**Background**

A logistics service company moves pallets under contract in its clients' factories. It builds and maintains its own trucks. It needs a driverless counterbalanced pallet stacker with an automatic charger, for halls where people walk about and where a technician may be an hour away.

**Goals**

- Carry 1,500 kg at a 600 mm load centre and stack it at 3 m. A full lift takes no more than 25 s.
- Take pallets 800 to 1,100 mm wide, standing up to 50 mm off centre.
- Travel at 1.0 m/s on its own and at 1.5 m/s when a person on foot drives it, over floors with drainage falls of up to 2%.
- Stop within 0.6 m of braking from 1.0 m/s, fully laden.
- Charge unattended from a 230 V, 16 A socket, although the truck may stop 15 mm nearer to or farther from the charger than planned.
- Let one person change the battery without lifting gear.

**Constraints**

- Battery from the company's pool: 24 V, 818 x 340 x 627 mm high, 450 kg.
- Fork carriage to ISO 2328 class 2.
- It rides in goods lifts with a door 1,350 mm wide and 2,600 mm high, a car 3,300 mm deep and a limit of 5,000 kg, load included.
- Driverless truck safety to ISO 3691-4. Stability to ISO 22915-2: 18% slope lowered, 4% at full height.
- Controls that a hand can seize take 400 N.
- The halls are dusty, so electronics need protection.
- 20 trucks a year, each with its charger, at no more than EUR 55,000 for parts and labour.
- The maker is a machine builder with welding, machining, sheet metal, painting and electrical assembly. Its regular suppliers cover castings, forgings, gears, heat treatment, hydraulics, mouldings, formed plastics and printed parts.

---

## What the load asks for

The fork face lies 216 mm beyond the load axle, so the load's lever is 816 mm and its moment 1,500 × 0.816 = 1,224 kg m. The battery gives back 450 × 0.957 = 431 kg m. Steel ballast must supply most of the rest; chassis and drive are the reserve.

A load leaning on the backrest at 8° back tilt pushes with 14.7 kN × sin 8° = 2.05 kN.

## Layout within the goods lift

| Choice | Taken | Rejected, and why |
|---|---|---|
| Mast | Two stages, chains 2:1, 2.21 m closed | One stage: the upper carriage rollers alone need 3.65 m; the door is 2.6 m |
| Wheels | One steered drive wheel, two load wheels | Two drive wheels and a castor: a second motor and gearbox |
| Ballast | Flame-cut steel slabs | One iron casting: its pattern is spread over only 20 trucks a year |
| Battery exit | Sideways, to the left | Upwards: 450 kg needs a crane |
| Charging | Sprung contacts on the right | A hand plug: needs a person |

The drive bay is in front, then the battery, hydraulics and mast. Three 76.2 mm slabs lie under the battery, two behind it, and three small ones hang on each side of the drive wheel, 1,358 mm from the load axle. Together they weigh about 855 kg and give 767 kg m.

The electronics cabinet hangs on a portal behind the battery bay. This keeps the battery's way out free and puts the screen about 1.6 m up.

## Drive, steering and stopping

**Traction.** At 4.3 t, with 2% assumed rolling resistance and a 2% fall, the truck needs 0.04 × 42.2 kN × 0.125 m = 211 N m at the wheel. The 3 kW motor and 25:1 gearbox give 230 N m rated and 620 peak; the gearbox is rated at 650.

**Steering.** Unladen, the drive wheel carries about 1,460 kg. Turning it at standstill takes roughly 0.6 × 14.3 kN × 25 mm = 215 N m. The geared motor gives 210 rated and 500 peak, so turns on the spot use its short-term torque.

The slewing bearing needs a flat seat, and the welded chassis isn't flat. Milling a whole chassis is costly. Instead a separate milled bed is set in 5 mm of poured resin and bolted down once this has cured.

**Stopping.** Laden, only about 540 kg stays on the drive wheel (an estimate, to be weighed). That wheel alone could brake with 0.6 × 5.3 kN = 3.2 kN, or 0.68 m from 1.0 m/s, which is too long. Each load wheel therefore gets a 120 N m brake, worth 1.2 kN. Allowing for weight shifting off the drive wheel when the truck brakes forks first, I expect about 0.5 m on the level. Down a 2% fall only 8% of g is left, or 0.64 m: a miss that calls for stronger load wheel brakes.

## Mast, lift and tilt

Two 40 mm rams at 16 MPa give 38 kN after seal losses. Load and carriage ask for 2 × 1,715 kg × 9.81 = 33.6 kN, and the inner mast adds about 2 kN. The margin for roller friction is thin. At 140 mm/s the forks rise 3 m in 21 s.

The carriage rollers stand 360 mm apart. From the load alone each takes 14.7 kN × 0.756 / 0.360 / 2 = 15.4 kN. Bronze pads take the side thrust, and peelable shims set their play, so the welded mast may come out up to 4 mm narrow or wide.

Each tilt cylinder pulls 14.4 kN, 510 mm above the mast's pivot. The pair needs 14.7 kN m and gives 19.4. A 12.7 mm stay leads each pull into the chassis rail. Where the lug begins it sees 14.4 kN × 170 mm on a 154 mm deep section, or 49 MPa in bending.

## Pieces and processes for 20 a year

| Family | Material | Process, and what it asks |
|---|---|---|
| Chassis plates, rails, lugs | S355 | Laser-cut, welded; lugs bored loose and held on a mandrel |
| Skirt, sensor head, wheel guards | S235 | Laser-cut, then rolled or bent; one thickness a piece |
| Ballast | S235 | Flame-cut; slab edges chamfered over the floor's welds |
| Portal | S235 tube | Sawn and mitred; sleeves take the bolts' preload |
| Cabinet sheets, battery lid, rear covers | DC01 | Laser-cut; most are then bent or rolled |
| Mast channels, ties | S355 | Sawn profile; plasma-cut ties, with milled horns on the upper two |
| Pivot and sheave pins, chain sheaves, steering gears | 42CrMo4 | Turned and hardened; gears hobbed |
| Pivot and fold bushes, thrust pads | Phosphor bronze | Turned |
| Drive cover, top deck | ABS | Bent hot; vacuum-formed with 3° and 8° of draft |
| Tiller head, lead clamps | PA12 | Printed; no mould |
| Power plate | 6061-T6 | Laser-cut and tapped |
| Charging contacts | Copper on PA6-GF30 | Sawn strips, milled plate |

Bought are the motors, gearboxes, brakes, slewing bearing, hydraulics, forks, rollers, sensors and charger module. Two forks of 1,000 kg each cover a pallet 50 mm off centre: set 280 mm from the middle, one takes 1,500 × 330 / 560 = 884 kg, and at 196 mm 941 kg.

## A person at the tiller

Steering is electric, so the tiller only turns a sensor. 400 N at 374 mm above the fold pin gives 150 N m, about 64 MPa in the arm's cheeks. The battery isolator stands on a 6.35 mm bracket, because the plastic deck shouldn't take a blow: 400 N × 230 mm gives 137 MPa in S355.

## Seeing people and stopping for them

Two corner scanners cover the front and flanks, one on the sensor head looks down ahead, and one between the load wheels looks out under the forks. The last needs the forks 300 mm up; with them lower, the truck creeps at 0.3 m/s. Stop buttons, bumper and scanners act through two relays, which cut the main contactors, close the valves and apply all three brakes.

## Cables, hoses and charging

The drive unit turns ±92°, so its six leads cross in a flat loop 460 mm long between two clamps. That avoids a slip ring. Most signal trunks run from the cabinet down the posts into ducts beside the ballast. Holes with grommets are at least 22 mm, so moulded M12 plugs pass. Four lines run over a grooved sheave to the carriage, and an arched hose takes up the tilt.

The charger's shoes are pressed in 20 mm of their 60 mm stroke. Ramps at both ends of the pad lead them on. The pilot contact is shorter than the power strips, so it breaks first.

## Assembly and service

1. Weld and paint the chassis; add ballast and load wheels.
2. Pour the steering seat; fit power plate, drive, steering and hydraulics.
3. Fit the tiller and deck, then crane in the finished mast.
4. Fit wheel brakes, guards, bumper, charging pad, portal, sensor head and cabinet.
5. Fit the drive cover and slide in the battery.

For a battery change, the lid and left door come off, the plug is pulled, two clamp bolts are slackened, and the battery slides over acetal strips and the 321 mm sill onto a trolley.

## Check against the brief

| Target | Verdict |
|---|---|
| 1,500 kg at 600 mm, to 3 m | Missed for a shelf at 3 m: the forks reach 3,075 mm, but a Euro pallet's feet hang 100 mm lower, so the mast needs more stroke. To be worked out, then tested: lifting force, as 35.6 of 38 kN is used before friction, and mast strength |
| Lift in 25 s | To be tested with the load; 21 s at the pump's rated flow |
| 1.0 and 1.5 m/s, 2% falls | To be tested: 211 of 230 N m, if rolling resistance stays at the assumed 2% |
| Stop in 0.6 m | Missed down a 2% fall: 0.64 m until the load wheel brakes are stronger; about 0.5 m expected on the level, to be tested |
| 18% and 4% slopes | To be tested; tipping estimated at 29% and 9%; sideways tipping is still to be worked out |
| Goods lift | Met: 1,189 wide, 2,318 high (2,362 with the forks 300 up), 2,961 long with the tiller up, or 3,091 with a 1,200 mm pallet; about 4.3 t laden |
| Pallets, ISO 2328 class 2 | Class 2 met; forks are reset by hand in 56 mm steps; an 800 mm Euro pallet 50 mm off centre is missed: forks set at 168 or 224 mm clear its blocks by only 45.5 or 26 mm, so the bars need a notch at 196 |
| Battery change | To be tested: at a friction of 0.2 the battery takes 0.9 kN to slide, so the trolley needs a winch; neither is drawn yet |
| Charging, ±15 mm | Reach met: 20 mm outwards, and 15 inwards with the free contacts still landing on the ramps; contact pressure at the far end, with 5 mm left, to be tested. Socket: 2.9 kW out (at 28.8 V) of 3.7 in; the module's input current is to be confirmed |
| 400 N on controls | Met for arm and isolator bracket, at 64 and 137 of 355 MPa; the tiller's mount and stop pins, the printed head's joint to the arm, grips and stop buttons to be tested |
| Dust | To be tested; the cabinet door squeezes a 6 mm foam seal by 2.1; the charger's vents are open and need a filter, which isn't in the model yet |
| ISO 3691-4 | Not shown: performance levels of the safety functions are to be worked out, and the scanner fields tested |
| EUR 55,000 | Not costed, so parts and hours must be totalled first; slabs, resin seat and printed head serve it |

Further weak spots:

- Full forward tilt at full height would leave only 4.7% of slope, so the controller allows forward tilt only below 1 m of lift.
- The throttle and belly switch must be made to fit this head, and the throttle's pivot is still to be detailed, both before release.

design.py (build123d, millimetres) builds the pieces and their assembly, and ends with product, the parts list, where each made piece names the folder of its shop programs. Its other words: bodies: what moves as one, the first standing still; joins: how the copies of a body hold; joints: a tree, each at 0 in the pose drawn; stops: copies that meet at the end of a range; loops: pins that close a linkage; couples: gears, screws, belts and cables; rolls: how it runs on the floor; cables: drawn only; order: each copy with the way it comes from, and how far; show: about six seconds of the product at work; along: threaded on before the wire is fixed; carries: the load of its use; yearly: how many are made in a year; spec: the ratings, loads, sizes and flows of such a product; drives: what moves each axis; tools: tool points with their payload. Part 1 of 7:

FILE: design.py
"""Autonomous counterbalanced stacker, 1.5 t to 3 m, parked at its charger.

x runs across the truck, y from the drive cover toward the forks, z up from the floor.
"""

from functools import cache
from math import acos, asin, atan2, cos, degrees, radians, sin, sqrt, tan

from build123d import *


# Stock thicknesses
SHEET, GAUGE, STRIP, BAND, RIB, PANEL = 1.9, 3.04, 4.76, 6.35, 7.94, 9.53
PLATE, THICK, HEAVY, TIE, SLAB = 12.7, 19.05, 25.4, 38.1, 76.2
CLEAR = {3: 3.4, 4: 4.5, 5: 5.5, 6: 6.6, 8: 9, 10: 11, 12: 13.5, 16: 17.5}
PITCH = {3: 0.5, 4: 0.7, 5: 0.8, 6: 1, 8: 1.25, 10: 1.5, 12: 1.75, 14: 1.5, 16: 2, 20: 1.5, 22: 1, 40: 1.5}
CLINCH_HOLE, GROMMET_D, LARGE_GROMMET_D = {4: 5.4, 5: 6.4, 6: 8.7}, 22, 44  # a moulded M12 plug, 15 across, passes every cable hole
SLIP = 0.02  # a shaft is so much smaller than the bearing ring that slides onto it
PIN_GRIP = 0.02  # a hole is reamed so much under a pin that nothing else retains
GAP = GAUGE  # the room round a cover or weldment that nests on the chassis
EDGE_BREAK = 0.3  # on the cut edges that a hand meets
SIDES = (-1, 1)


def pair(u, v):
    return [(-u, v), (u, v)]


def corners(u, v, centre=(0, 0)):
    return [(centre[0] + i * u, centre[1] + j * v) for j in SIDES for i in SIDES]


def polar(r, angle):
    return r * cos(radians(angle)), r * sin(radians(angle))


def ring(d, count, start=0):
    return [polar(d / 2, start + k * 360 / count) for k in range(count)]


def around(centre, points):
    return [(centre[0] + u, centre[1] + v) for u, v in points]


# Chassis
HALF, CORNER = 435, 100
UNDERSIDE, BOX_TOP, LID_TOP = 60, 965, 985
NOSE, BAY = 370, 350  # drive bay and battery bay
BAY_Y = NOSE + PLATE
BACK_Y = BAY_Y + BAY
TAIL_Y = BACK_Y + PLATE
FLOOR_Z = UNDERSIDE + THICK
SKIRT_Z, DRIVE_Z = 176, 321
DRIVE_Y, WHEELBASE = 180, 1330
AXLE_Y = DRIVE_Y + WHEELBASE
RAIL_X, RAIL_TOP, RAIL_NOSE, CROSS_Y, CROSS_LEADS = 410, 330, 112, 1320, [(-360, z) for z in (100, 138, 176)]
RAIL_IN = RAIL_X - HEAVY
GUSSET_X = 200
STAY_FOOT, STAY_HEAD, STAY_TOE, STAY_TOP, STAY_LAP = 240, 95, 20, 655, 125
WELD_ROOM = 12  # clears a fillet weld of 9 leg
TOOLING_D, WEIGHT_TOOLING, TIE_TOOLING = 7, pair(310, 0), pair(370, -110) + pair(200, -150)  # holes that hold heavy plates on the mill's table
DUCT_X, DUCT_Z, DUCT, RISER_X, RISER_Y = 367, 190, (34, 194), (270, 410), (262, 350)  # cable ducts beside the counterweights
WEIGHT, WEIGHT_Y, WEIGHT_BOLTS, STACKS = (700, 344), (BAY_Y + BAY / 2, 925), pair(250, 0), (3, 2)
NOSE_WEIGHT, NOSE_WEIGHT_AT, NOSE_WEIGHT_BOLTS, NOSE_STACK = (198, 212), pair(317, 152), pair(55, 0), 3
STACK_TOPS, NOSE_WEIGHT_Z = [FLOOR_Z + count * SLAB for count in STACKS], DRIVE_Z - THICK - NOSE_STACK * SLAB
SLIDE, SLIDE_Y, SLIDE_BOLTS, SLIDE_FLOOR, SLIDE_SINK, SLIDE_RAMP = (690, 40, 16), 110, [(x, 0) for x in (-280, 0, 280)], 7, 19.05, 45
BATTERY, BATTERY_Z, BATTERY_BOLTS, CLAMP_BOLT_L, CLAMP_SEAT = (818, 340, 627), STACK_TOPS[0] + SLIDE[2], pair(330, 930), 40, 3
CLAMP_SLOT = (30, 14)  # upright, for 8 either way in the height of the ballast under the battery
HATCH_X, HATCH_LAP, HATCH_BOLT_Z = STRIP - HALF, 4, (360, 630, 900)  # the battery's door
PLUG_SIZE, PLUG_X, PLUG_Z, PLUG_BOLTS, POLE_Y, POLE_X = (184, 70, 34), 40, BATTERY[2] - 32, [(-56, 0), (-27, 0)], 19, -195  # on the battery
LEAD_X, LEAD_Z, LEAD_NOTCH = 262, BATTERY_Z + PLUG_Z + PLUG_SIZE[2] / 2, (80, 42)
PACK_Y, PACK_BOLTS = 1210, corners(40, 85)
BALLAST_COVER_Y, PUMP_COVER_Y, FILLER_X = (1110,), (1235, 1305), -300
UPSTAND_H, UPSTAND_BOLTS, TRUNK_NOTCH = 36, pair(250, RAIL_TOP + 22), (DUCT_X - 22, TAIL_Y + 75)  # front edge of the ballast cover
LID_BOLTS, LOCK_AT, LOCK_L = [(430, 948), (670, 948)], (-315, 550), 22

# Covers and bumper
COVER_T, COVER_TOP, COVER_BOLTS = 5, 895, [(345, 380), (345, 840)]
COVER_STRIP_W, HOOP_H, HOOP_TOP = 45, 40, COVER_TOP + 5
DECK_T, SHELF_Z, STEP_Y, STEP_HALF, BOSS_R, DECK_END = 3.3, 925, 262, 415, 93, NOSE - HATCH_LAP - 2  # the deck's sheet thins to DECK_T over the form
DECK_HOLE, DECK_BOLTS, ISOLATOR_AT, ISOLATOR_BOLTS, GAUGE_AT, STEP_DRAFT = 134, pair(365, 335), (180, 140), pair(24, 0), (190, 955), 8
BUMPER_HALF, BUMPER_Y, BUMPER_R, BUMPER_END, BUMPER_Z, EDGE_T = 495, -125, 150, 560, (55, 125), 40
PLINTH_TOP, PLINTH_BOLTS = 230, [(200, 200), (330, 200)]
EDGE_FRONT, EDGE_SIDE, EDGE_Z = 280, (120, 300), 86
EDGE_LEAD, SCANNER_LEADS = (40 - EDGE_FRONT, EDGE_Z), pair(300, 155)
SCANNER_AT, SCANNER_TOP, SCANNER_BOLTS = (440, -50), 205, pair(26, 0)
SCANNER_TURN = 45  # each 275 degree field overlaps the front and one flank by 2.5 degrees
SCANNER_FEET, SCANNER_PLUG, SCANNER_LOOP = pair(47, 24), (0, 18), (66, 260)

# Drive unit, about the steering axis
WHEEL_R, WHEEL_W, RIM_D, TREAD_BOND, WHEEL_BOLTS = 125, 100, 200, 0.04, ring(90, 5, 90)
SLEW_H, SLEW_BOLTS, GEAR_BOLTS, MOTOR_BOLTS = 28, ring(280, 8, 22.5), ring(210, 8), ring(210, 4, 22.5)
CHOCK_T, BED_JACKS = 5, [(-236, 0), (160, -135), (160, 135)]
BED_Z = DRIVE_Z + CHOCK_T
SLEW_D, SLEW_Z, BED, BED_TOP, BED_BOLTS, NECK_HOLE = 310, BED_Z + 20, (504, 320), BED_Z + HEAVY, corners(185, 75) + corners(110, 140), 244
SLEW_SEAT, SLEW_LEAD_IN, BED_CLAMPS = SLEW_D + 0.1, 0.8, corners(236, 100)
NECK_Z = SLEW_Z + 2
GEAR_Z, GEAR_H, GEAR_FACE = NECK_Z + SLEW_H, 39, 26
MODULE, GEAR_TEETH, PINION_TEETH, BACKLASH = 3, 95, 19, 0.2
PINION_X, PINION_W, KEYWAY = -MODULE * (GEAR_TEETH + PINION_TEETH) / 2, 28, (6, 12.8)
MOTOR_Z, MOTOR_L, BRAKE_L = GEAR_Z + GEAR_H, 235, 50
PINION_Z = MOTOR_Z + 1 - PINION_W
# The six leads of the drive unit cross to the truck in a flat loop 460 long, one above the other, between two clamps; steering bends it, and doesn't twist it.
LOOP_TURN, LOOP_BACK, LOOP_END, LOOP_Z = -15, 75, (360, 200), MOTOR_Z + MOTOR_L + BRAKE_L + 70
LOOP_SIGNALS, LOOP_PHASES, SIGNAL_D, PHASE_D, LOOP_PINCH = (-29, -22, -15), (-5, 9, 23), 5, 12, 0.4
LOOP_CLAMP, LOOP_CLAMP_BOLTS, LOOP_POST_BOLTS, LOOP_ARM_BOLTS = (20, 88, 12), [(0, -36), (0, 36)], [(-50, 27), (-37, 41)], [(400, 777), (400, 801)]
BRAKE_BOLTS, ENCODER_BOLTS, MOTOR_STUDS = ring(108, 3, 90), pair(36, 0), [polar(78, a + LOOP_TURN) for a in (155, 180, 205)]
LAYSHAFT_X, LOBE_R, HELICAL_RATIO, BEVEL_RATIO, STEER_RATIO = 86, 74, 3.3, 7.6, 40
STEER_Z, STEER_FEET, STEER_DOWELS, STEER_BOLTS = MOTOR_Z + 10, corners(37, 130, (-187, 0)), [(-187, s * 130) for s in SIDES], corners(28, 28)
DOWEL_HOLE, DOWEL_SLOT = 8.1, 11
STEER_LOCK, LOCK_PIN_R, LOCK_PIN_D = 92, 142, 16  # the gearbox meets a pin 2 degrees past the controller's limit
LOCK_PIN_ANGLE = STEER_LOCK + degrees(acos((LOCK_PIN_R ** 2 + LAYSHAFT_X ** 2 - (LOBE_R + LOCK_PIN_D / 2) ** 2) / (2 * LOCK_PIN_R * LAYSHAFT_X)))
LOCK_PINS = [polar(LOCK_PIN_R, s * LOCK_PIN_ANGLE) for s in SIDES]
SENSOR_TEETH, ANGLE_SENSOR_H, ANGLE_SENSOR_BOLTS = 25, 40, [(0, -48), (0, 48)]
ANGLE_SENSOR_AT = (MODULE * (GEAR_TEETH + SENSOR_TEETH) / 2, 0)

# Load wheels
LOAD_R, LOAD_X, HUB_D, HUB_SEAT, AXLE_D, AXLE_SEAT = 100, 465, 160, 84.98, 45, 42
AXLE_BORE, AXLE_THREAD, AXLE_END, CAP_BOLTS = 27, 40, LOAD_X - RAIL_X + AXLE_SEAT - 0.5, ring(110, 4)
SHAFT_FLATS, SHAFT_L, SHAFT_END, WHEEL_BRAKE_R, WHEEL_BRAKE_L, WHEEL_BRAKE_BOLTS = 22, 176, WHEEL_W / 2 + 12, 70, 64, corners(52, 25)
TIP_FLATS, TIP_L, TIP_LEAD_IN = SHAFT_FLATS - 0.2, 25, 0.8
GUARD_X, GUARD_H, GUARD_FOOT, GUARD_BOLT_Z = LOAD_X + SHAFT_END + 4, 140, -285, (-20, 20)
FORK_SCANNER_Y, FORK_SCANNER_Z = AXLE_Y + 60, 72

# Mast, about its middle but for its width, the middle tie, the sheaves and the lines
MAST_Y, MAST_HALF, MAST_Z, OUTER_TOP, INNER_TOP = AXLE_Y + 60, 400, 210, 2160, 2175
CHANNEL_W, CHANNEL_H, CHANNEL_T, NEST = 124, 50, 17, 6
INNER_HALF = MAST_HALF - CHANNEL_H - NEST
CHEEK_X = INNER_HALF - CHANNEL_H - NEST
ROLLER_Z, CARRIAGE_ROLLER_Z = (245, 625), (245, 605)  # the rated load presses a roller with 18 kN, or 720 MPa on its track
ROLLER_D, ROLLER_W, ROLLER_HUB, STUB_D = 89.6, 31, 22, 45
SHIM_T, SIDE_PLAY, PAD_FLOOR, THRUST_D = 2, 0.5, 3.5, 56  # shims of 0 to 4 give this play at the narrowest place of a mast that is up to 4 narrow or wide
ROLLER_SEAT = NEST - SHIM_T
ROLLER_END = ROLLER_SEAT + ROLLER_HUB
THRUST_SEAT = ROLLER_END + SHIM_T
STROKE, RAM_X, RAM_Y, BARREL_D = 1500, 300, -110, 60
TIE_Y, TIE_HORN, TIE_RELIEF, MID_TIE_Z, TOP_TIE_Z = -170, 20, 20, 1082, 2110
RAM_Z = MAST_Z + TIE
PIVOT, TILT_EYE, TILT_BASE_Y = (-160, 190), (-140, 700), 810
TILT_L = MAST_Y + TILT_EYE[0] - TILT_BASE_Y
LUG_X = RAIL_IN - 2.8
CLEVIS_X, CLEVIS_HALF = LUG_X - HEAVY / 2 + 1, 29.2
PIN_D, PIN_PLAY, PIN_HEAD, KEEPER_R, BUSH_D = 30, 0.02, 8, 23.5, 36
JIG_PLAY = 0.2  # lugs are bored loose and welded on a mandrel, which holds them in line within this
GREASE_Z, GREASE_HOLE = 34.5, 3
CHAIN_X, SHEAVE_Y, SHEAVE_Z, SHEAVE_R, SHEAVE_SEAT, SHEAVE_BEARING_W, HANGER_GAP = 220, -50, 2075, 60, 71.98, 30.2, 24
LINE_X, LINE_D, LINE_PITCH, LINE_SHEAVE_W = 124, 9, 28, 116
LINES = [LINE_X + LINE_PITCH * (k - 1.5) for k in range(4)]
HANGER_X = [-CHAIN_X - HANGER_GAP - PLATE, -CHAIN_X + HANGER_GAP, LINE_X - LINE_SHEAVE_W / 2 - 1 - PLATE, CHAIN_X - HANGER_GAP - PLATE, CHAIN_X + HANGER_GAP]
BRACE_Z, CARRIAGE_STOP, CARRIAGE_STOP_AT, CARRIAGE_STOP_BOLTS = (MAST_Z, 1500), (50, 40), pair(165, 275), pair(13, 0)
VALVE_AT, VALVE_BOLTS, REEL_AT, REEL_BOLTS, MAST_BOX_AT = (0, RAM_Y), [(0, -30), (0, 30)], (-130, -115), pair(52, 0), (LINE_X, -148)
LEVEL_AT, LEVEL_BOLTS = (-130, -145), pair(32, 0)

# Carriage to ISO 2328 class 2A: 407 over the bars, 16 lip
BAR_L, BAR_H, BAR_T, BAR_Y, BAR_Z, BAR_SPAN, LIP, LIP_H = 900, 110, 40, 81, 116, 407, 16, 13
NOTCH_W, NOTCH_H, NOTCH_PITCH = 16, 10, 56
NOTCHES = [s * k * NOTCH_PITCH for s in SIDES for k in range(1, 8)]
FORK_X, FORK_W, FORK_T, FORK_L, FORK_Z, FORK_TIP, LOAD_CENTRE = 280, 100, 35, 1070, 40, 14, 600
FORK_FACE = MAST_Y + BAR_Y + BAR_T + FORK_T
ANCHOR_Z, BACKREST_HALF, BACKREST_TOP, SLAT_PITCH = 300, 450, 1330, 56
BACKREST_T, BACKREST_R, BACKREST_FLANGE, BACKREST_LIP = BAND, 8, BAR_T + FORK_T - 5, 35
BAR_BOLTS = corners(420, 24, (0, -62))
BACKREST_BOLTS = around((0, BAR_Z + BAR_SPAN), BAR_BOLTS) + [(x, BAR_Z - z) for x, z in BAR_BOLTS]
CAMERA_AT, CAMERA_BOLTS, PROBE_AT, PROBE_BOLTS = (-85, 45), pair(62, 0), (70, 56), pair(22, 0)
FORK_BOX_AT, JUNCTION_BOLTS = (LINE_X, SHEAVE_Y + SHEAVE_R), pair(72, 0)

# Tiller
TILLER_Y, BASE_Z, BASE_TOP, BASE_D, FOLD_Z, LEAN = 215, 988, 1038, 165, 1088, 10
BRACKET_TOP, FLANGE_T, HOUSING_L, HOUSING_D = 964, 12, 70, 76
BRACKET_BOLTS, HOUSING_BOLTS, SENSOR_BOLTS = corners(55, 35, (0, 860)), ring(104, 4, 45), pair(32, 0)
STOP_R, STOP_D, FOLD_SENSOR_BOLTS = 52, 10, [(0, -22), (0, 22)]
STOP_PINS = [polar(STOP_R, -90 + s * (90 + 2 * degrees(asin(STOP_D / 2 / STOP_R)))) for s in SIDES]
ARM_HALF, ARM_FRONT, ARM_BACK, ARM_L, ARM_R, WEB_Z, EAR_X = 42, -32, 28, 198, 6, 74, 46.6
FOLD_D, FOLD_STOP, GAS_FOOT, GAS_EYE = 16, (ARM_BACK + 5, ARM_BACK + 5), (-30, -24), (10, 148)
STEM_Z, HEAD_TOP, GRIP_D, GRIP_R, GRIP_X, GRIP_Z = 172, 412, 28, 56, 130, 374
HEAD_Y, CAP_Z = (ARM_FRONT, ARM_BACK + 2), 354
GRIP_WALL, GRIP_END, GRIP_TAIL = 2, 24, 56
ARM_BOLTS, STEM_BOLTS, GRIP_BOLTS = pair(21, 88), pair(21, 184), pair(112, GRIP_Z - 2 * GRIP_R)
BELLY_BOLTS, THROTTLE_BOLTS = pair(21, 402), pair(10, 372)

# Portal frame
POST_X, POST_W, POST_D, POST_Z, TOP_Z, TOP_HALF, SLOPE = 525, 40, 60, 775, 2085, 338, 37
POST_Y, POST_BRACKET_H = TAIL_Y, 120  # the posts stand clear of the battery's way out
POST_SLEEVE, HEAD_SLEEVE, SLEEVE_WALL = 16, 12, 2.5
RAFTER_L = (POST_X - TOP_HALF) / sin(radians(SLOPE))
KNEE_Z = TOP_Z - RAFTER_L * cos(radians(SLOPE))
POST_BOLTS, CROSSBAR_Z, HEAD_BOLT_X, ROOF_Z, ROOF_BOX_AT = (POST_Z + 20, POST_Z + POST_BRACKET_H - 20), (1480, 1780), (-120, 0, 120), TOP_Z - 15, (135, 110)
HEAD_LEADS_AT = (ROOF_BOX_AT[0], 70)
HEAD_COVER, HEAD_COVER_AT, HEAD_COVER_BOLTS = (180, 108), (0, 102), corners(81, 30)

# Cabinet, from the middle of its lower front edge
CAB_W, CAB_H, CAB_D, CAB_R, CAB_Z = 1030, 515, 270, 35, 1355
DOOR_W, DOOR_H, DOOR_Z, DOOR_GAP = 940, 425, 255, 3
REBATE_LEG, REBATE_WALL, SEAL_W, SEAL_T, SEAL_SQUEEZE = 30, 3, 15, 6, 2.1
REBATE = [size + 2 * (DOOR_GAP + 2 + REBATE_WALL) for size in (DOOR_W, DOOR_H)]
LEDGE_Y = SHEET + REBATE_LEG - REBATE_WALL
DOOR_LIP = LEDGE_Y - SEAL_T + SEAL_SQUEEZE
HINGE_X, HINGE_Z, HINGE_OUT = (DOOR_W + DOOR_GAP) / 2, (124, 342), 8
DOOR_LEAF_BOLTS, FRAME_LEAF_BOLTS = corners(0, 28, (-20, 0))[::2], corners(0, 28, (15, 0))[::2]
BACK_BOLT_X = HINGE_X + FRAME_LEAF_BOLTS[0][0]
BACK_BOLT_Z = (30, 235, 460)
SCREEN_AT, SCREEN_BOLTS = (-45, 247), corners(92, 50)
LATCH_AT, LATCH_BOLTS = (-410, 222), [(0, 45), (0, 95)]
BUTTON_X, BUTTON_Z, BUTTON_HOLE = 220, (333, 268, 203), 22.5
SIDE_Y, SIDE_STOP_Z, SIGNAL_Z, SIGNAL_BOLTS = 70, 237, 380, [(0, -85), (0, 75)]
HORN_AT, DOME_AT, DOME_BOLTS, EYE_Y, EYE_BOLTS = (135, 440), pair(435, 110), pair(24, 0), 50, pair(14, 0)
AERIAL_AT = (-348, 215)
GLANDS = [(s * x, 35) for s in SIDES for x in (400, 360, 320)] + [(400, 482), (360, 482)]
TRAY, TRAY_GAP, TRAY_BOLTS = (900, 390), 14, corners(435, 130, (0, DOOR_Z))
COMPUTER_AT, COMPUTER_BOLTS, CONVERTER_AT, CONVERTER_BOLTS = (-290, 345), corners(112, 50), (-310, 150), pair(82, 0)
BOARD, BOARD_T, BOARD_R, BOARD_AT, BOARD_BOLTS, BOARD_GAP = (140, 90), 1.6, 3, (-80, 150), corners(64, 39), 12
BOARD_PLUGS = [(42, -32), (42, 32), (-50, 32)]
DIN_L, DIN_AT, DIN_BOLTS, RAIL_UNIT_X = 360, [(210, 350), (210, 150)], pair(170, 0), (-85, 40, 120)

# Sensor head, from the middle of its lower rear edge
HEAD_Z, HEAD_HALF, HEAD_D, HEAD_H, NOSE_HALF, WING_H, WING_D = TOP_Z - POST_W / 2, 200, 200, 175, 83, 117, 60
LIDAR_Y, LIDAR_BOLTS, BEACON_AT, BEACON_BOLTS = -75, corners(30, 30), (130, -70), pair(30, 0)
NOSE_TILT, ADAPTER_SLOPE, ADAPTER_SEAT, ADAPTER_KNEE = 40, 86, 45, 20  # the head scanner's plane passes over the tiller and meets the floor 1.2 m ahead of the bumper
ADAPTER_REACH, ADAPTER_RISE = polar(ADAPTER_SLOPE, 90 - NOSE_TILT)
ADAPTER_W, ADAPTER_H, ADAPTER_BOLTS, VISOR_BOLTS, NOSE_LEAD_Z = 84, 122, pair(30, 8) + pair(30, 114), pair(24, 158), 44

# Power electrics on the bulkhead, as x and z
POWER_Z, POWER_BOLTS = (390, 760), corners(395, 165, (0, 575))
CONTROLLER_AT, CONTROLLER_BOLTS, STUD_PITCH, STUD_V = [(275, 670), (275, 480)], corners(90, 70), 32, 45
STEER_DRIVER_AT, STEER_DRIVER_BOLTS, BAY_BOXES_AT = (-300, 670), pair(62, 0), [(-320, 480), (-320, 580), (-140, 470)]
CONTACTOR_AT, CONTACTOR_BOLTS, MAIN_CONTACTOR_AT, MAIN_CONTACTOR_BOLTS = (115, 470), pair(37, 0), [(110, 640), (110, 720)], pair(42, 0)
FUSE_AT, FUSE_BOLTS = [(-110, 640), (-110, 530), (-45, 575), (100, 560)], pair(52, 0)
CHARGE_FUSE_AT, KEY_RELAY_AT, KEY_RELAY_BOLTS = (180, 795), (-358, 525), pair(37, 0)

# Charging contact and charger
PAD_Y, PAD_Z, PAD, PAD_T, PAD_PLATE_T, PAD_BOLTS = 300, 250, (330, 180), 60, 12, [(-126, 20), (126, -20)]
PAD_FRAME_L, PAD_RAMP, PAD_LEDGE, PAD_LAND = 400, 25, 3, 0.5  # lead-in for the charger's contacts at both ends
PAD_WINDOW, PAD_SINK, PAD_SINK_DEPTH = (232, 140), 19.05, 8
TERMINAL_D, TERMINAL_FLANGE_D, TERMINAL_FLANGE, TERMINAL_PROUD, CUSHION_T = 12, 20, 2.5, 1.7, 2
PAD_X = HALF + BAND
STRIP_L, STRIP_W, STRIP_T, STRIP_V, RAMP, STRIP_BOLTS = 270, 35, 8, 48, 60, pair(100, 0)
PILOT_L, PILOT_W, PILOT_BOLTS, PILOT_PIN_D = 110, 20, pair(25, 0), 14
PAD_TERMINALS = [p for s in SIDES for p in around((0, s * STRIP_V), STRIP_BOLTS)] + PILOT_BOLTS
PAD_LEADS = [(PAD_Y + u, 260) for u in (-24, 36, 6)]
DOCK_X, DOCK_Y, DOCK_W, DOCK_D, DOCK_Z, DOCK_TOP = 950, 175, 560, 500, 160, 795
DOCK_FEET, DOCK_EYES = corners(258, 226), [(-235, 205), (250, -150)]
TOWER_AT, TOWER_BOLTS, DOCK_BUTTONS = (-222, -170), ring(60, 3, 30), [(-225, -50), (-225, 60)]
VENT_Z, VENT_X, VENT_PITCH, VENT_R, FAN_BOLTS = 497, (-150, 0, 150), 17, 5, corners(52.5, 52.5)
DOCK_LID_BOLTS, DOCK_POST_BOLTS, DOCK_HINGE_Z = pair(125, 780), [(-264, 350), (-264, 625)], (280, 695)
DOCK_HINGE_FRONT, DOCK_HINGE_SIDE = (-24, 0, 24), (-20, 20)
MODULE_AT, MODULE_BOLTS, RELAY_AT, CORD_AT, EARTH_AT, DOOR_EARTH_AT = (40, 0), corners(170, 120), (-205, 0), (-105, 700), (245, -105), (235, 400)
COLLECTOR, SPACER_T, COLLECTOR_T, COLLECTOR_BOLTS, BRUSH_BOLTS = (220, 165), 32, 22, corners(95, 65), pair(66, 0)
COLLECTOR_Y, BRUSH_LEADS = PAD_Y - DOCK_Y - 10, pair(34, 0) + [(0, 0)]
DOCK_AERIAL_AT, DOCK_SENSOR_AT, REFLECTOR, REFLECTOR_AT = (255, 70), (45, 655), (50, 90), (20, 440)
SHOE_REACH = DOCK_X - DOCK_W / 2 - SPACER_T - COLLECTOR_T - (PAD_X + PAD_T + PAD_PLATE_T + STRIP_T)


# ---------------------------------------------------------------- features, used inside BuildPart

AXES = {"x": (1, 0, 0), "y": (0, 1, 0), "z": (0, 0, 1)}
CUT = Mode.SUBTRACT


def spot(axis, along, at):
    """The point that lies so far along an axis; at holds its other two coordinates, in order."""
    point = list(at)
    point.insert("xyz".index(axis), along)
    return tuple(point)


def block(x, y, z, r=0, along=Axis.Z, mode=Mode.ADD):
    """A box between pairs of coordinates; a single number is a size about zero. Edges along one axis are rounded."""
    x, y, z = (sorted(v) if isinstance(v, tuple) else (-v / 2, v / 2) for v in (x, y, z))
    solid = Solid.make_box(x[1] - x[0], y[1] - y[0], z[1] - z[0], Plane((x[0], y[0], z[0])))
    add(solid.fillet(r, solid.edges().filter_by(along)) if r else solid, mode=mode)


def rounds(d, axis, span, at=((0, 0),), mode=Mode.ADD):
    """Cylinders along an axis."""
    low, high = sorted(span)
    add([Solid.make_cylinder(d / 2, high - low, Plane(spot(axis, low, p), z_dir=AXES[axis])) for p in at], mode=mode)


def holes(d, axis, span, at=((0, 0),)):
    rounds(d, axis, span, at, CUT)


def blind_taps(d, axis, span, at):
    """Threads from the first end of the span to the second; the tap drill goes four pitches further."""
    mouth, end = span
    holes(d, axis, span, at)
    holes(round(d - PITCH[d], 1), axis, (mouth, end + (4 if end > mouth else -4) * PITCH[d]), at)


def outline(points):
    """A face through (u, v) corners; a third number rounds that corner."""
    face = Face(Wire.make_polygon([p[:2] for p in points]))
    for u, v, r in (p for p in points if len(p) > 2 and p[2]):
        face = face.fillet_2d(r, [min(face.vertices(), key=lambda c: (c.X - u) ** 2 + (c.Y - v) ** 2)])
    return face if face.normal_at().Z > 0 else -face


def mirrored(points):
    """A half outline, continued by its mirror image about u = 0."""
    return points + [(-p[0], *p[1:]) for p in reversed(points)]


def prism(face, axis, span, mode=Mode.ADD):
    """A face extruded along an axis; it is drawn in the other two coordinates, in order."""
    plane = {"x": Plane.YZ.offset(span[0]), "y": Plane.XZ.offset(-span[0]), "z": Plane.XY.offset(span[0])}[axis]
    extrude(plane * face, span[1] - span[0], dir=AXES[axis], mode=mode)


def turned(points, mode=Mode.ADD):
    """An outline of (radius, z) corners revolved about z."""
    revolve(Plane.XZ * outline(points), Axis.Z, mode=mode)


def folded(points, t, r):
    """The section of a bent sheet. The points follow one face; the metal lies to the left of them, with inside radius r."""
    path = [Vector(p) for p in points]
    ways = [(b - a).normalized() for a, b in zip(path, path[1:])]
    near, far = [], []
    for point, before, after in zip(path, [ways[0], *ways], [*ways, ways[-1]]):
        turn = before.cross(after).Z
        other = point + Vector(0, 0, 1).cross(before + after) * (t / (1 + before.dot(after)))
        radii = (0, 0) if abs(turn) < 1e-9 else (r + t, r) if turn > 0 else (r, r + t)
        near.append((point.X, point.Y, radii[0]))
        far.append((other.X, other.Y, radii[1]))
    return outline(near + far[::-1])


def break_edges(part, t, size, vent_r=0):
    """Chamfers the outline, the openings and the round vents on both faces of a sheet of thickness t; size 0 leaves them as cut."""
    across = lambda edge: abs(edge.length - t) < 0.001
    walls = [face for face in part.faces() if any(map(across, face.edges()))]
    if size:
        chamfer([edge for wall in walls for edge in wall.edges() if not across(edge) and (not edge.is_closed or abs(edge.radius - vent_r) < 0.001)], size)


def horseshoe(half, front, end):
    """The plan of a wrap-round band, from its left end round the front to its right end."""
    return [(-half, end), (-half, front), (half, front), (half, end)]


def bow(half, front, end, r):
    return outline([(-half, end), (-half, front, r), (half, front, r), (half, end)])


def gear(teeth):
    """An involute spur gear of 20 degrees pressure angle, with a tooth on +x."""
    pitch_r = MODULE * teeth / 2
    base, tip, root = pitch_r * cos(radians(20)), pitch_r + MODULE, pitch_r - 1.25 * MODULE
    involute = lambda r: degrees(sqrt((r / base) ** 2 - 1) - acos(base / r))
    half = lambda r: 90 / teeth - degrees(BACKLASH / 2 / pitch_r) + involute(pitch_r) - involute(max(r, base))
    heel, edges = root + 0.3 * MODULE, []
    foot, toe = max(base, heel), half(heel) + degrees(0.2 * MODULE / root)
    for k in range(teeth):
        at = lambda r, angle: polar(r, k * 360 / teeth + angle)
        for s in SIDES:
            edges += Wire.make_polygon([at(root, s * toe), *(at(r, s * half(r)) for r in sorted({heel, foot}))], close=False).edges()
            edges.append(Edge.make_three_point_arc(*(at(r, s * half(r)) for r in (foot, pitch_r, tip))))
        edges.append(Edge.make_three_point_arc(at(tip, -half(tip)), at(tip, 0), at(tip, half(tip))))
        edges.append(Edge.make_line(at(root, toe), at(root, 360 / teeth - toe)))
    return Face(Wire(edges))


def leaning(point):
    """A point (y, z) of the tiller arm, seen from the tiller's upright axis."""
    y, z = point
    return y * cos(radians(LEAN)) - z * sin(radians(LEAN)), FOLD_Z + y * sin(radians(LEAN)) + z * cos(radians(LEAN))


# ---------------------------------------------------------------- chassis weldment


def duct(x, z, inset=0, mode=CUT):
    w, h = (size / 2 - inset for size in DUCT)
    block((x - w, x + w), (0, PLATE), (z - h, z + h), 14 - inset, Axis.Y, mode)


def ducts():
    for x, z in pair(DUCT_X, DUCT_Z):
        duct(x, z)


def lead_notch(inset=0, mode=CUT):
    """Open at the top, so that the battery's leads lift out with their plug on."""
    w, low, r = LEAD_NOTCH[0] / 2 - inset, BOX_TOP - LEAD_NOTCH[1] + inset, 12 - inset
    prism(outline([(LEAD_X - w, BOX_TOP), (LEAD_X - w, low, r), (LEAD_X + w, low, r), (LEAD_X + w, BOX_TOP)]), "y", (0, PLATE), mode)


def bulkhead():
    """The battery's door is screwed to its left edge."""
    block((HATCH_X, HALF), (0, PLATE), (UNDERSIDE, BOX_TOP))
    ducts()
    blind_taps(6, "x", (HATCH_X, HATCH_X + 14), [(PLATE / 2, z) for z in HATCH_BOLT_Z])


def make_front_bulkhead(edge=EDGE_BREAK):
    with BuildPart() as part:
        bulkhead()
        lead_notch()
        holes(10, "y", (0, PLATE), BRACKET_BOLTS)
        holes(8, "y", (0, PLATE), POWER_BOLTS)
        holes(6, "y", (0, PLATE), around(CHARGE_FUSE_AT, FUSE_BOLTS) + LOOP_ARM_BOLTS)
        break_edges(part, PLATE, edge)
    return part.part


def make_rear_bulkhead(edge=EDGE_BREAK):
    with BuildPart() as part:
        bulkhead()
        holes(12, "y", (0, PLATE), BATTERY_BOLTS)
        holes(6, "y", (0, PLATE), UPSTAND_BOLTS)
        break_edges(part, PLATE, edge)
    return part.part


@cache
def make_post_bracket(edge=EDGE_BREAK):
    """Carries a post of the portal frame; y = 0 is the back of the rear bulkhead."""
    with BuildPart() as part:
        prism(folded([(HALF - 20, 0), (HALF - 20, POST_D), (POST_X + POST_W / 2, POST_D)], PLATE, 22), "z", (-POST_BRACKET_H / 2, POST_BRACKET_H / 2))
        holes(10, "y", (POST_D, POST_D + PLATE), [(POST_X, z - POST_Z - POST_BRACKET_H / 2) for z in POST_BOLTS])
        break_edges(part, PLATE, edge)
    return part.part


def make_side_plate(edge=EDGE_BREAK):
    with BuildPart() as part:
        block(PLATE, (0, BAY), (UNDERSIDE, BOX_TOP))
        holes(6, "x", (-PLATE, PLATE), around((-BAY_Y, 0), LID_BOLTS))
        holes(13, "x", (-PLATE, PLATE), around((PAD_Y - BAY_Y, PAD_Z), PAD_BOLTS[1:]))  # room for a screw of the charging contact
        break_edges(part, PLATE, edge)
    return part.part


def make_side_sill(edge=EDGE_BREAK):
    """The battery slides out over it."""
    with BuildPart() as part:
        block(PLATE, (0, BAY), (UNDERSIDE, DRIVE_Z))
        break_edges(part, PLATE, edge)
    return part.part


def make_battery_door(edge=EDGE_BREAK):
    """Its tab takes the cam of the lid's lock."""
    span, cam_y, cam_z = (-STRIP, 0), LOCK_AT[1], LID_TOP - LOCK_L
    with BuildPart() as part:
        block(span, (NOSE - HATCH_LAP, TAIL_Y + HATCH_LAP), (DRIVE_Z + 2, BOX_TOP - 2), 4, Axis.X)
        block(span, (cam_y - 45, cam_y + 75), (BOX_TOP - 20, cam_z + 12), 4, Axis.X)
        block(span, (cam_y - 25, cam_y + 55), (cam_z - 8, cam_z + 1), 3, Axis.X, CUT)
        block(span, (WEIGHT_Y[0] - 55, WEIGHT_Y[0] + 55), (830, 862), 15, Axis.X, CUT)  # hand hole
        holes(CLEAR[6], "x", span, [(y + PLATE / 2, z) for y in (NOSE, BACK_Y) for z in HATCH_BOLT_Z])
        break_edges(part, STRIP, edge)
    return part.part


@cache
def make_battery_slide():
    length, width, t = SLIDE
    with BuildPart() as part:
        prism(outline(mirrored([(length / 2, 0), (length / 2 - t * tan(radians(SLIDE_RAMP)), t)])), "y", (-width / 2, width / 2))
        holes(CLEAR[6], "z", (0, t), SLIDE_BOLTS)
        holes(SLIDE_SINK, "z", (SLIDE_FLOOR, t), SLIDE_BOLTS)
    return part.part


def make_bay_floor():
    with BuildPart() as part:
        block(2 * (HALF - PLATE), BAY, (0, THICK))
        holes(16, "z", (0, THICK), WEIGHT_BOLTS)
    return part.part


def neck_opening(span):
    """Passes the gearbox's neck, with a notch for each steering stop."""
    holes(NECK_HOLE, "z", span)
    for side in SIDES:
        with Locations(Rot(0, 0, side * LOCK_PIN_ANGLE)):
            block((0, LOCK_PIN_R + LOCK_PIN_D / 2 + GAP), LOCK_PIN_D + 2 * GAP, span, 10, mode=CUT)


def make_drive_plate():
    with BuildPart() as part:
        prism(bow(HALF, -DRIVE_Y, NOSE - DRIVE_Y, CORNER), "z", (-THICK, 0))
        neck_opening((-THICK, 0))
        for side in SIDES:
            block(tuple(side * x for x in RISER_X), tuple(y - DRIVE_Y for y in RISER_Y), (-THICK, 0), 20, mode=CUT)
        holes(12, "z", (-THICK, 0), BED_BOLTS)
        holes(16, "z", (-THICK, 0), [p for x, y in NOSE_WEIGHT_AT for p in around((x, y - DRIVE_Y), NOSE_WEIGHT_BOLTS)])
    return part.part


def make_resin_chock():
    """Fills the gap between the welded drive plate and the flat steering bed; foam dams keep it from the openings."""
    with BuildPart() as part:
        block(*BED, (0, CHOCK_T), 12)
        neck_opening((0, CHOCK_T))
        holes(CLEAR[12], "z", (0, CHOCK_T), BED_BOLTS)
    return part.part


def make_steering_bed():
    """Its milled recess seats and centres the slewing bearing. It is never welded: it stands unstrained on three waxed jacking screws
    until the resin chock has cured; then these come out and its own screws are tightened."""
    r, floor = SLEW_SEAT / 2, SLEW_Z - BED_Z
    with BuildPart() as part:
        block(*BED, (0, HEAVY), 12)
        holes(NECK_HOLE, "z", (0, HEAVY))
        holes(CLEAR[12], "z", (0, HEAVY), BED_BOLTS)
        holes(CLEAR[6], "z", (0, HEAVY), BED_CLAMPS)  # tooling holes
        turned([(0, floor), (r, floor), (r, HEAVY - SLEW_LEAD_IN), (r + SLEW_LEAD_IN, HEAVY), (0, HEAVY)], CUT)
        holes(12, "z", (0, HEAVY), SLEW_BOLTS)
        holes(10, "z", (0, HEAVY), STEER_FEET + BED_JACKS)
        holes(8, "z", (0, HEAVY), STEER_DOWELS)
        holes(LOCK_PIN_D - PIN_GRIP, "z", (0, HEAVY), LOCK_PINS)
        blind_taps(5, "z", (HEAVY, HEAVY - 11), around(ANGLE_SENSOR_AT, ANGLE_SENSOR_BOLTS))
    return part.part


@cache
def make_gusset():
    with BuildPart() as part:
        prism(outline([(0, 0), (-320, 0), (-320, -30), (-40, -200), (0, -200)]), "x", (-PLATE / 2, PLATE / 2))
    return part.part


def make_skirt(edge=EDGE_BREAK):
    with BuildPart() as part:
        prism(folded(horseshoe(HALF + BAND, -BAND, NOSE + 130), BAND, CORNER), "z", (SKIRT_Z, DRIVE_Z))
        holes(CLEAR[8], "x", (-2 * HALF, 2 * HALF), PLINTH_BOLTS)
        holes(6, "x", (HALF, PAD_X), around((PAD_Y, PAD_Z), PAD_BOLTS))
        holes(GROMMET_D, "x", (HALF, PAD_X), PAD_LEADS)
        break_edges(part, BAND, edge)
    return part.part


@cache
def make_rail(edge=EDGE_BREAK):
    """Drawn about the load axle."""
    pivot = (MAST_Y + PIVOT[0] - AXLE_Y, PIVOT[1])
    with BuildPart() as part:
        prism(outline([(TAIL_Y - AXLE_Y, UNDERSIDE), (RAIL_NOSE, UNDERSIDE), (RAIL_NOSE, 160, 20), (-40, 185), (-70, 240), (CROSS_Y + PLATE - AXLE_Y, RAIL_TOP), (TAIL_Y - AXLE_Y, RAIL_TOP)]), "x", (-HEAVY / 2, HEAVY / 2))
        holes(50.2, "x", (-HEAVY, HEAVY), [(0, LOAD_R)])
        holes(PIN_D, "x", (-HEAVY, HEAVY), [pivot])
        holes(8, "x", (-HEAVY, HEAVY), around(pivot, [(-KEEPER_R, 0)]) + around((0, LOAD_R), WHEEL_BRAKE_BOLTS))
        holes(10, "x", (-HEAVY, HEAVY), [(GUARD_FOOT, LOAD_R + z) for z in GUARD_BOLT_Z])
        blind_taps(10, "y", (RAIL_NOSE, RAIL_NOSE - 21), [(0, LOAD_R + z) for z in GUARD_BOLT_Z])
        blind_taps(6, "z", (RAIL_TOP, RAIL_TOP - 12), [(0, y - AXLE_Y) for y in BALLAST_COVER_Y + PUMP_COVER_Y])
        break_edges(part, HEAVY, edge)
    return part.part


def make_rear_floor():
    with BuildPart() as part:
        block(2 * RAIL_IN, (0, CROSS_Y - TAIL_Y), (0, THICK))
        holes(16, "z", (0, THICK), around((0, WEIGHT_Y[1] - TAIL_Y), WEIGHT_BOLTS))
        holes(10, "z", (0, THICK), around((0, PACK_Y - TAIL_Y), PACK_BOLTS))
    return part.part


def make_cross_plate(edge=EDGE_BREAK):
    with BuildPart() as part:
        block(2 * RAIL_IN, (0, PLATE), (UNDERSIDE, RAIL_TOP))
        block((-60, 200), (0, PLATE), (255, 310), 20, Axis.Y, CUT)
        holes(GROMMET_D, "y", (0, PLATE), CROSS_LEADS)
        break_edges(part, PLATE, edge)
    return part.part


def make_scanner_shelf(edge=EDGE_BREAK):
    """Holds the fork side's scanner between the load wheels; drawn about the scanner's axis."""
    root = CROSS_Y + PLATE - FORK_SCANNER_Y
    with BuildPart() as part:
        prism(folded([(root, 70), (root, -RIB), (45, -RIB)], RIB, 10), "x", (-60, 60))
        holes(CLEAR[5], "z", (-RIB, 0), SCANNER_BOLTS)
        break_edges(part, RIB, edge)
    return part.part


@cache
def make_tilt_lug():
    """Its heel laps the tilt stay, and is welded to it all round."""
    reach, heel = TILT_BASE_Y - TAIL_Y, STAY_TOP - STAY_LAP - TILT_EYE[1]
    with BuildPart() as part:
        prism(outline([(-reach, heel), (0, heel), (36, -36), (36, 36, 35), (-30, 36), (-reach, 65)]), "x", (-HEAVY / 2, HEAVY / 2))
        holes(BUSH_D, "x", (-HEAVY, HEAVY))
    return part.part


@cache
def make_tilt_stay(edge=EDGE_BREAK):
    """Ribs the rear bulkhead, and takes a tilt cylinder's pull down into the rail: 14.4 kN and 5.3 kN m with the rated load, at 62 MPa and 0.15 of give."""
    high = STAY_TOP - RAIL_TOP
    with BuildPart() as part:
        prism(outline([(0, 0), (STAY_FOOT, 0), (STAY_FOOT, STAY_TOE), (STAY_HEAD, high), (0, high)]), "x", (-PLATE / 2, PLATE / 2))
        break_edges(part, PLATE, edge)
    return part.part


@cache
def make_cover_strip():
    with BuildPart() as part:
        block(BAND, (-COVER_STRIP_W, 0), (DRIVE_Z, HOOP_TOP))
        holes(6, "x", (-BAND, BAND), around((-NOSE, 0), COVER_BOLTS))
    return part.part


@cache
def make_cover_hoop():
    """Backs an edge of the drive cover."""
    with BuildPart() as part:
        prism(folded(horseshoe(HALF - COVER_T, COVER_T + 1, NOSE - COVER_STRIP_W), RIB, CORNER - COVER_T - RIB), "z", (0, HOOP_H))
    return part.part


@cache
def make_deck_bracket():
    with BuildPart() as part:
        prism(folded([(0, -80), (0, 0), (-50, 0)], BAND, 8), "x", (-20, 20))
        holes(6, "z", (-BAND, 0), [(0, DECK_BOLTS[0][1] - NOSE)])
    return part.part


def make_isolator_bracket():
    """Takes the blow of a hand on the isolator, and holds the front of the deck."""
    seat = (0, ISOLATOR_AT[1] - NOSE)
    with BuildPart() as part:
        prism(folded([(0, -80), (0, 0), (seat[1] - 35, 0)], BAND, 12), "x", (-50, 50))
        holes(BUTTON_HOLE, "z", (-BAND, 0), [seat])
        holes(CLEAR[5], "z", (-BAND, 0), around(seat, ISOLATOR_BOLTS))
    return part.part


@cache
def make_counterweight():
    """Its long lower edges are chamfered, so that it lies on the floor and not on the floor's welds."""
    length, half = WEIGHT[0], WEIGHT[1] / 2
    with BuildPart() as part:
        block(*WEIGHT, (0, SLAB), 20)
        for side in SIDES:
            prism(outline([(side * half, 0), (side * half, WELD_ROOM), (side * (half - WELD_ROOM), 0)]), "x", (-length / 2, length / 2), CUT)
        holes(19, "z", (0, SLAB), WEIGHT_BOLTS)
        holes(TOOLING_D, "z", (0, SLAB), WEIGHT_TOOLING)
        blind_taps(6, "z", (SLAB, SLAB - 12), [p for s in SIDES for p in around((0, s * SLIDE_Y), SLIDE_BOLTS)])
    return part.part


@cache
def make_nose_weight():
    """Hangs beside the drive wheel, where ballast has the longest lever."""
    with BuildPart() as part:
        block(*NOSE_WEIGHT, (0, SLAB), 48)
        holes(19, "z", (0, SLAB), NOSE_WEIGHT_BOLTS)
    return part.part


# ---------------------------------------------------------------- covers and bumper


def make_drive_cover():
    with BuildPart() as part:
        prism(folded(horseshoe(HALF, 0, DECK_END), COVER_T, CORNER - COVER_T), "z", (DRIVE_Z, COVER_TOP - 1))
        holes(CLEAR[6], "x", (-2 * HALF, 2 * HALF), COVER_BOLTS)
    return part.part


def deck_form(inset, beyond):
    """The deck as a solid, its face moved in by inset; it runs on past the trimmed edges by beyond."""
    end, low = DECK_END + beyond + 60, COVER_TOP - beyond
    flare = lambda z: (COVER_TOP - z) * tan(radians(3)) - inset
    lean = lambda z: (SHELF_Z - z) * tan(radians(STEP_DRAFT)) - inset

    def step(z, spread=0):
        grow = lean(z) + spread
        r, y, half = BOSS_R + grow, STEP_Y - grow, STEP_HALF + grow
        face = outline([(-half, end - 30), (-half, y, 30 + grow), (-r, y, 22 - grow), (-r, TILLER_Y), (r, TILLER_Y), (r, y, 22 - grow), (half, y, 30 + grow), (half, end - 30)])
        return Pos(0, 0, z) * (face + Face(Wire.make_circle(r, Plane((0, TILLER_Y, 0))))).face()

    with BuildPart() as form:
        loft([Pos(0, 0, z) * bow(HALF + flare(z), -flare(z), end, CORNER + flare(z)) for z in (low, SHELF_Z - inset)], ruled=True)
        fillet(form.edges().group_by(Axis.Z)[-1].filter_by_position(Axis.Y, -10, end - 1), 14 - inset)
        shelf, foot = SHELF_Z - inset, 3 + inset / 2
        loft([step(shelf - 1, foot + 1), step(shelf + foot), step(LID_TOP - inset)], ruled=True)
        fillet(form.edges().group_by(Axis.Z)[-1].filter_by_position(Axis.Y, 0, end - 31), 9 - inset)
        prism(outline([(DECK_END + beyond, LID_TOP + 1), (DECK_END + 2 * beyond, low - 1), (end + 1, low - 1), (end + 1, LID_TOP + 1)]), "x", (-2 * HALF, 2 * HALF), CUT)
    return form.part


def make_top_deck():
    with BuildPart() as part:
        add(deck_form(0, 0))
        add(deck_form(DECK_T, 5), mode=CUT)
        holes(DECK_HOLE, "z", (SHELF_Z + 30, LID_TOP), [(0, TILLER_Y)])
        holes(CLEAR[6], "z", (SHELF_Z + 30, LID_TOP), DECK_BOLTS)
        holes(BUTTON_HOLE, "z", (SHELF_Z - DECK_T, SHELF_Z), [ISOLATOR_AT])
        holes(CLEAR[5], "z", (SHELF_Z - DECK_T, SHELF_Z), around(ISOLATOR_AT, ISOLATOR_BOLTS))
        with Locations(GAUGE_FACE):
            holes(BUTTON_HOLE, "z", (-10, 2))
    return part.part


def make_battery_lid(edge=EDGE_BREAK):
    """Its short flanges stand on the bulkheads. The right one is screwed to the side plate; the left one hangs clear of the battery's door, where the lock holds the lid down."""
    right, left, bend = HALF + GAUGE, -HALF - GAP - GAUGE, 2 * GAUGE + 1
    with BuildPart() as part:
        prism(folded([(right, LID_TOP - 50), (right, LID_TOP), (left, LID_TOP), (left, LID_TOP - 50)], GAUGE, GAUGE), "y", (NOSE + bend, TAIL_Y - bend))
        prism(folded([(TAIL_Y, BOX_TOP), (TAIL_Y, LID_TOP), (NOSE, LID_TOP), (NOSE, BOX_TOP)], GAUGE, GAUGE), "x", (left + bend, right - bend))
        holes(CLEAR[6], "x", (HALF, right), LID_BOLTS)
        holes(BUTTON_HOLE, "z", (BOX_TOP, LID_TOP), [LOCK_AT])
        with BuildSketch(Plane.XY.offset(LID_TOP)), Locations((0, TAIL_Y - 70)), GridLocations(22, 100, 22, 1):  # lets out the hydrogen of charging
            SlotOverall(90, 8, rotation=90)
        extrude(amount=-GAUGE, mode=CUT)
        break_edges(part, GAUGE, edge)
    return part.part


def rail_bolts(places):
    return [p for y in places for p in pair(RAIL_X - HEAVY / 2, y)]

def rail_cover(span, bolts):
    """It lies on the rails. Two of these meet at the hoses and the oil filler, so that either comes off with the hoses in place."""
    out, top = RAIL_X + 2 * GAP + GAUGE, RAIL_TOP + GAUGE
    with BuildPart() as part:
        prism(folded([(out, top - 36), (out, top), (-out, top), (-out, top - 36)], GAUGE, GAUGE), "y", span)
        holes(8, "z", (RAIL_TOP, top), rail_bolts(bolts))  # oversize, for the spread of the welded rails
        block(130, (PACK_Y - 30, PACK_Y + 65), (RAIL_TOP, top), 15, mode=CUT)
        block((FILLER_X - 40, FILLER_X + 40), (PACK_Y - 40, PACK_Y + 40), (RAIL_TOP, top), 15, mode=CUT)
    return part.part


def make_ballast_cover(edge=EDGE_BREAK):
    """Its front lies between the tilt stays, and is turned up and screwed to the rear bulkhead."""
    (half, notch), deep = TRUNK_NOTCH, (UNDERSIDE, RAIL_TOP + GAUGE)
    with BuildPart() as part:
        add(rail_cover((notch, PACK_Y - 1), BALLAST_COVER_Y))
        prism(folded([(TAIL_Y, RAIL_TOP + UPSTAND_H), (TAIL_Y, RAIL_TOP), (notch, RAIL_TOP)], GAUGE, GAUGE), "x", (-half, half))
        for side in SIDES:
            block((side * (LUG_X - GAP), side * HALF), (TAIL_Y, TAIL_Y + STAY_FOOT + WELD_ROOM), deep, 5, mode=CUT)
        holes(8, "y", (TAIL_Y, TAIL_Y + GAUGE), UPSTAND_BOLTS)
        break_edges(part, GAUGE, edge)
    return part.part


def make_pump_cover(edge=EDGE_BREAK):
    with BuildPart() as part:
        add(rail_cover((PACK_Y + 1, CROSS_Y + PLATE), PUMP_COVER_Y))
        break_edges(part, GAUGE, edge)
    return part.part


def corner_seat(side):
    return Pos(side * SCANNER_AT[0], SCANNER_AT[1]) * Rot(0, 0, side * SCANNER_TURN)


def make_bumper_deck():
    inside = BUMPER_HALF - STRIP
    with BuildPart() as part:
        prism(bow(inside, BUMPER_Y + STRIP, BUMPER_END, BUMPER_R - STRIP), "z", (-STRIP, 0))
        prism(bow(HALF - 14, 14, BUMPER_END, CORNER - 14), "z", (-STRIP, 0), CUT)
        block(2 * (HALF + GAP), (NOSE - 5, BUMPER_END), (-STRIP, 0), mode=CUT)
        with Locations([corner_seat(side) for side in SIDES]):
            holes(6, "z", (-STRIP, 0), SCANNER_FEET)
    return part.part


def make_bumper_band(edge=EDGE_BREAK):
    with BuildPart() as part:
        prism(folded(horseshoe(BUMPER_HALF, BUMPER_Y, BUMPER_END), STRIP, BUMPER_R - STRIP), "z", BUMPER_Z)
        holes(CLEAR[6], "y", (BUMPER_Y, 0), pair(EDGE_FRONT, EDGE_Z))
        holes(CLEAR[6], "x", (-BUMPER_HALF, BUMPER_HALF), [(y, EDGE_Z) for y in EDGE_SIDE])
        holes(GROMMET_D, "y", (BUMPER_Y, 0), [EDGE_LEAD])
        break_edges(part, STRIP, edge)
    return part.part


def make_plinth():
    with BuildPart() as part:
        prism(folded(horseshoe(HALF - GAP, GAP, NOSE - 6), RIB, CORNER - GAP - RIB), "z", (BUMPER_Z[1], PLINTH_TOP))
        holes(8, "x", (-HALF, HALF), PLINTH_BOLTS)
        holes(GROMMET_D, "y", (GAP, GAP + RIB), SCANNER_LEADS)
    return part.part


@cache
def make_plinth_shim():
    """Slid up between plinth and skirt once the bumper is in place."""
    (front, z), (back, _) = PLINTH_BOLTS
    with BuildPart() as part:
        block(GAP, (front - 20, back + 20), (z - 24, z + 16), 4, Axis.X)
        holes(CLEAR[10], "x", (-GAP, GAP), PLINTH_BOLTS)
    return part.part


@cache
def make_wheel_guard(edge=EDGE_BREAK):
    """Pushes a foot out of the load wheel's track, 30 over the floor; drawn about the load axle."""
    plan = [(RAIL_IN - 3, RAIL_NOSE), (GUARD_X, RAIL_NOSE), (GUARD_X, -RAIL_NOSE), (RAIL_X, RAIL_X - GUARD_X - RAIL_NOSE), (RAIL_X, GUARD_FOOT - 25)]
    with BuildPart() as part:
        prism(folded(plan, RIB, 10), "z", (-GUARD_H / 2, GUARD_H / 2))
        holes(CLEAR[10], "x", (RAIL_X, RAIL_X + RIB), [(GUARD_FOOT, z) for z in GUARD_BOLT_Z])
        holes(CLEAR[10], "y", (RAIL_NOSE, RAIL_NOSE + RIB), [(RAIL_X - HEAVY / 2, z) for z in GUARD_BOLT_Z])
        break_edges(part, RIB, edge)
    return part.part


@cache
def make_scanner_bracket(edge=EDGE_BREAK):
    """Drawn about the scanner's axis; its web takes up 80 of the 85 degrees that the scanner doesn't see."""
    deck, top, web, half = BUMPER_Z[1], SCANNER_TOP + STRIP, 50, 38
    x, y = SCANNER_FEET[1]
    with BuildPart() as part:
        prism(folded([(y, deck), (web, deck), (web, top), (0, top)], STRIP, ARM_R), "x", (-half, half))
        block(2 * half, 2 * half, (SCANNER_TOP, top), 12)
        block(2 * (x + 10), (y - 12, y + 12), (deck, deck + STRIP), 6)
        holes(CLEAR[5], "z", (SCANNER_TOP, top), SCANNER_BOLTS)
        holes(GROMMET_D, "z", (SCANNER_TOP, top), [SCANNER_PLUG])
        holes(CLEAR[6], "z", (deck, deck + STRIP), SCANNER_FEET)
        break_edges(part, STRIP, edge)
    return part.part


# ---------------------------------------------------------------- wheels and steering


def make_drive_rim():
    r, w = (RIM_D - TREAD_BOND) / 2, WHEEL_W / 2
    with BuildPart() as part:
        turned([(30, 0), (r - 14, 0, 3), (r - 14, -w), (r - 1, -w), (r, 1 - w), (r, w - 1), (r - 1, w), (r - 14, w), (r - 14, 12, 3), (31, 12), (30, 11)])
        holes(CLEAR[12], "z", (0, 12), WHEEL_BOLTS)
    return part.part


def make_ring_gear():
    with BuildPart() as part:
        prism(gear(GEAR_TEETH), "z", (GEAR_H - GEAR_FACE, GEAR_H))
        rounds(238, "z", (0, GEAR_H - GEAR_FACE))
        turned([(0, 0), (91, 0), (90, 1), (90, GEAR_H - 1), (91, GEAR_H), (0, GEAR_H)], CUT)
        holes(CLEAR[10], "z", (0, GEAR_H), GEAR_BOLTS)
        holes(18, "z", (GEAR_H - 11, GEAR_H), GEAR_BOLTS)
        holes(8, "z", (0, GEAR_H), MOTOR_BOLTS)
    return part.part
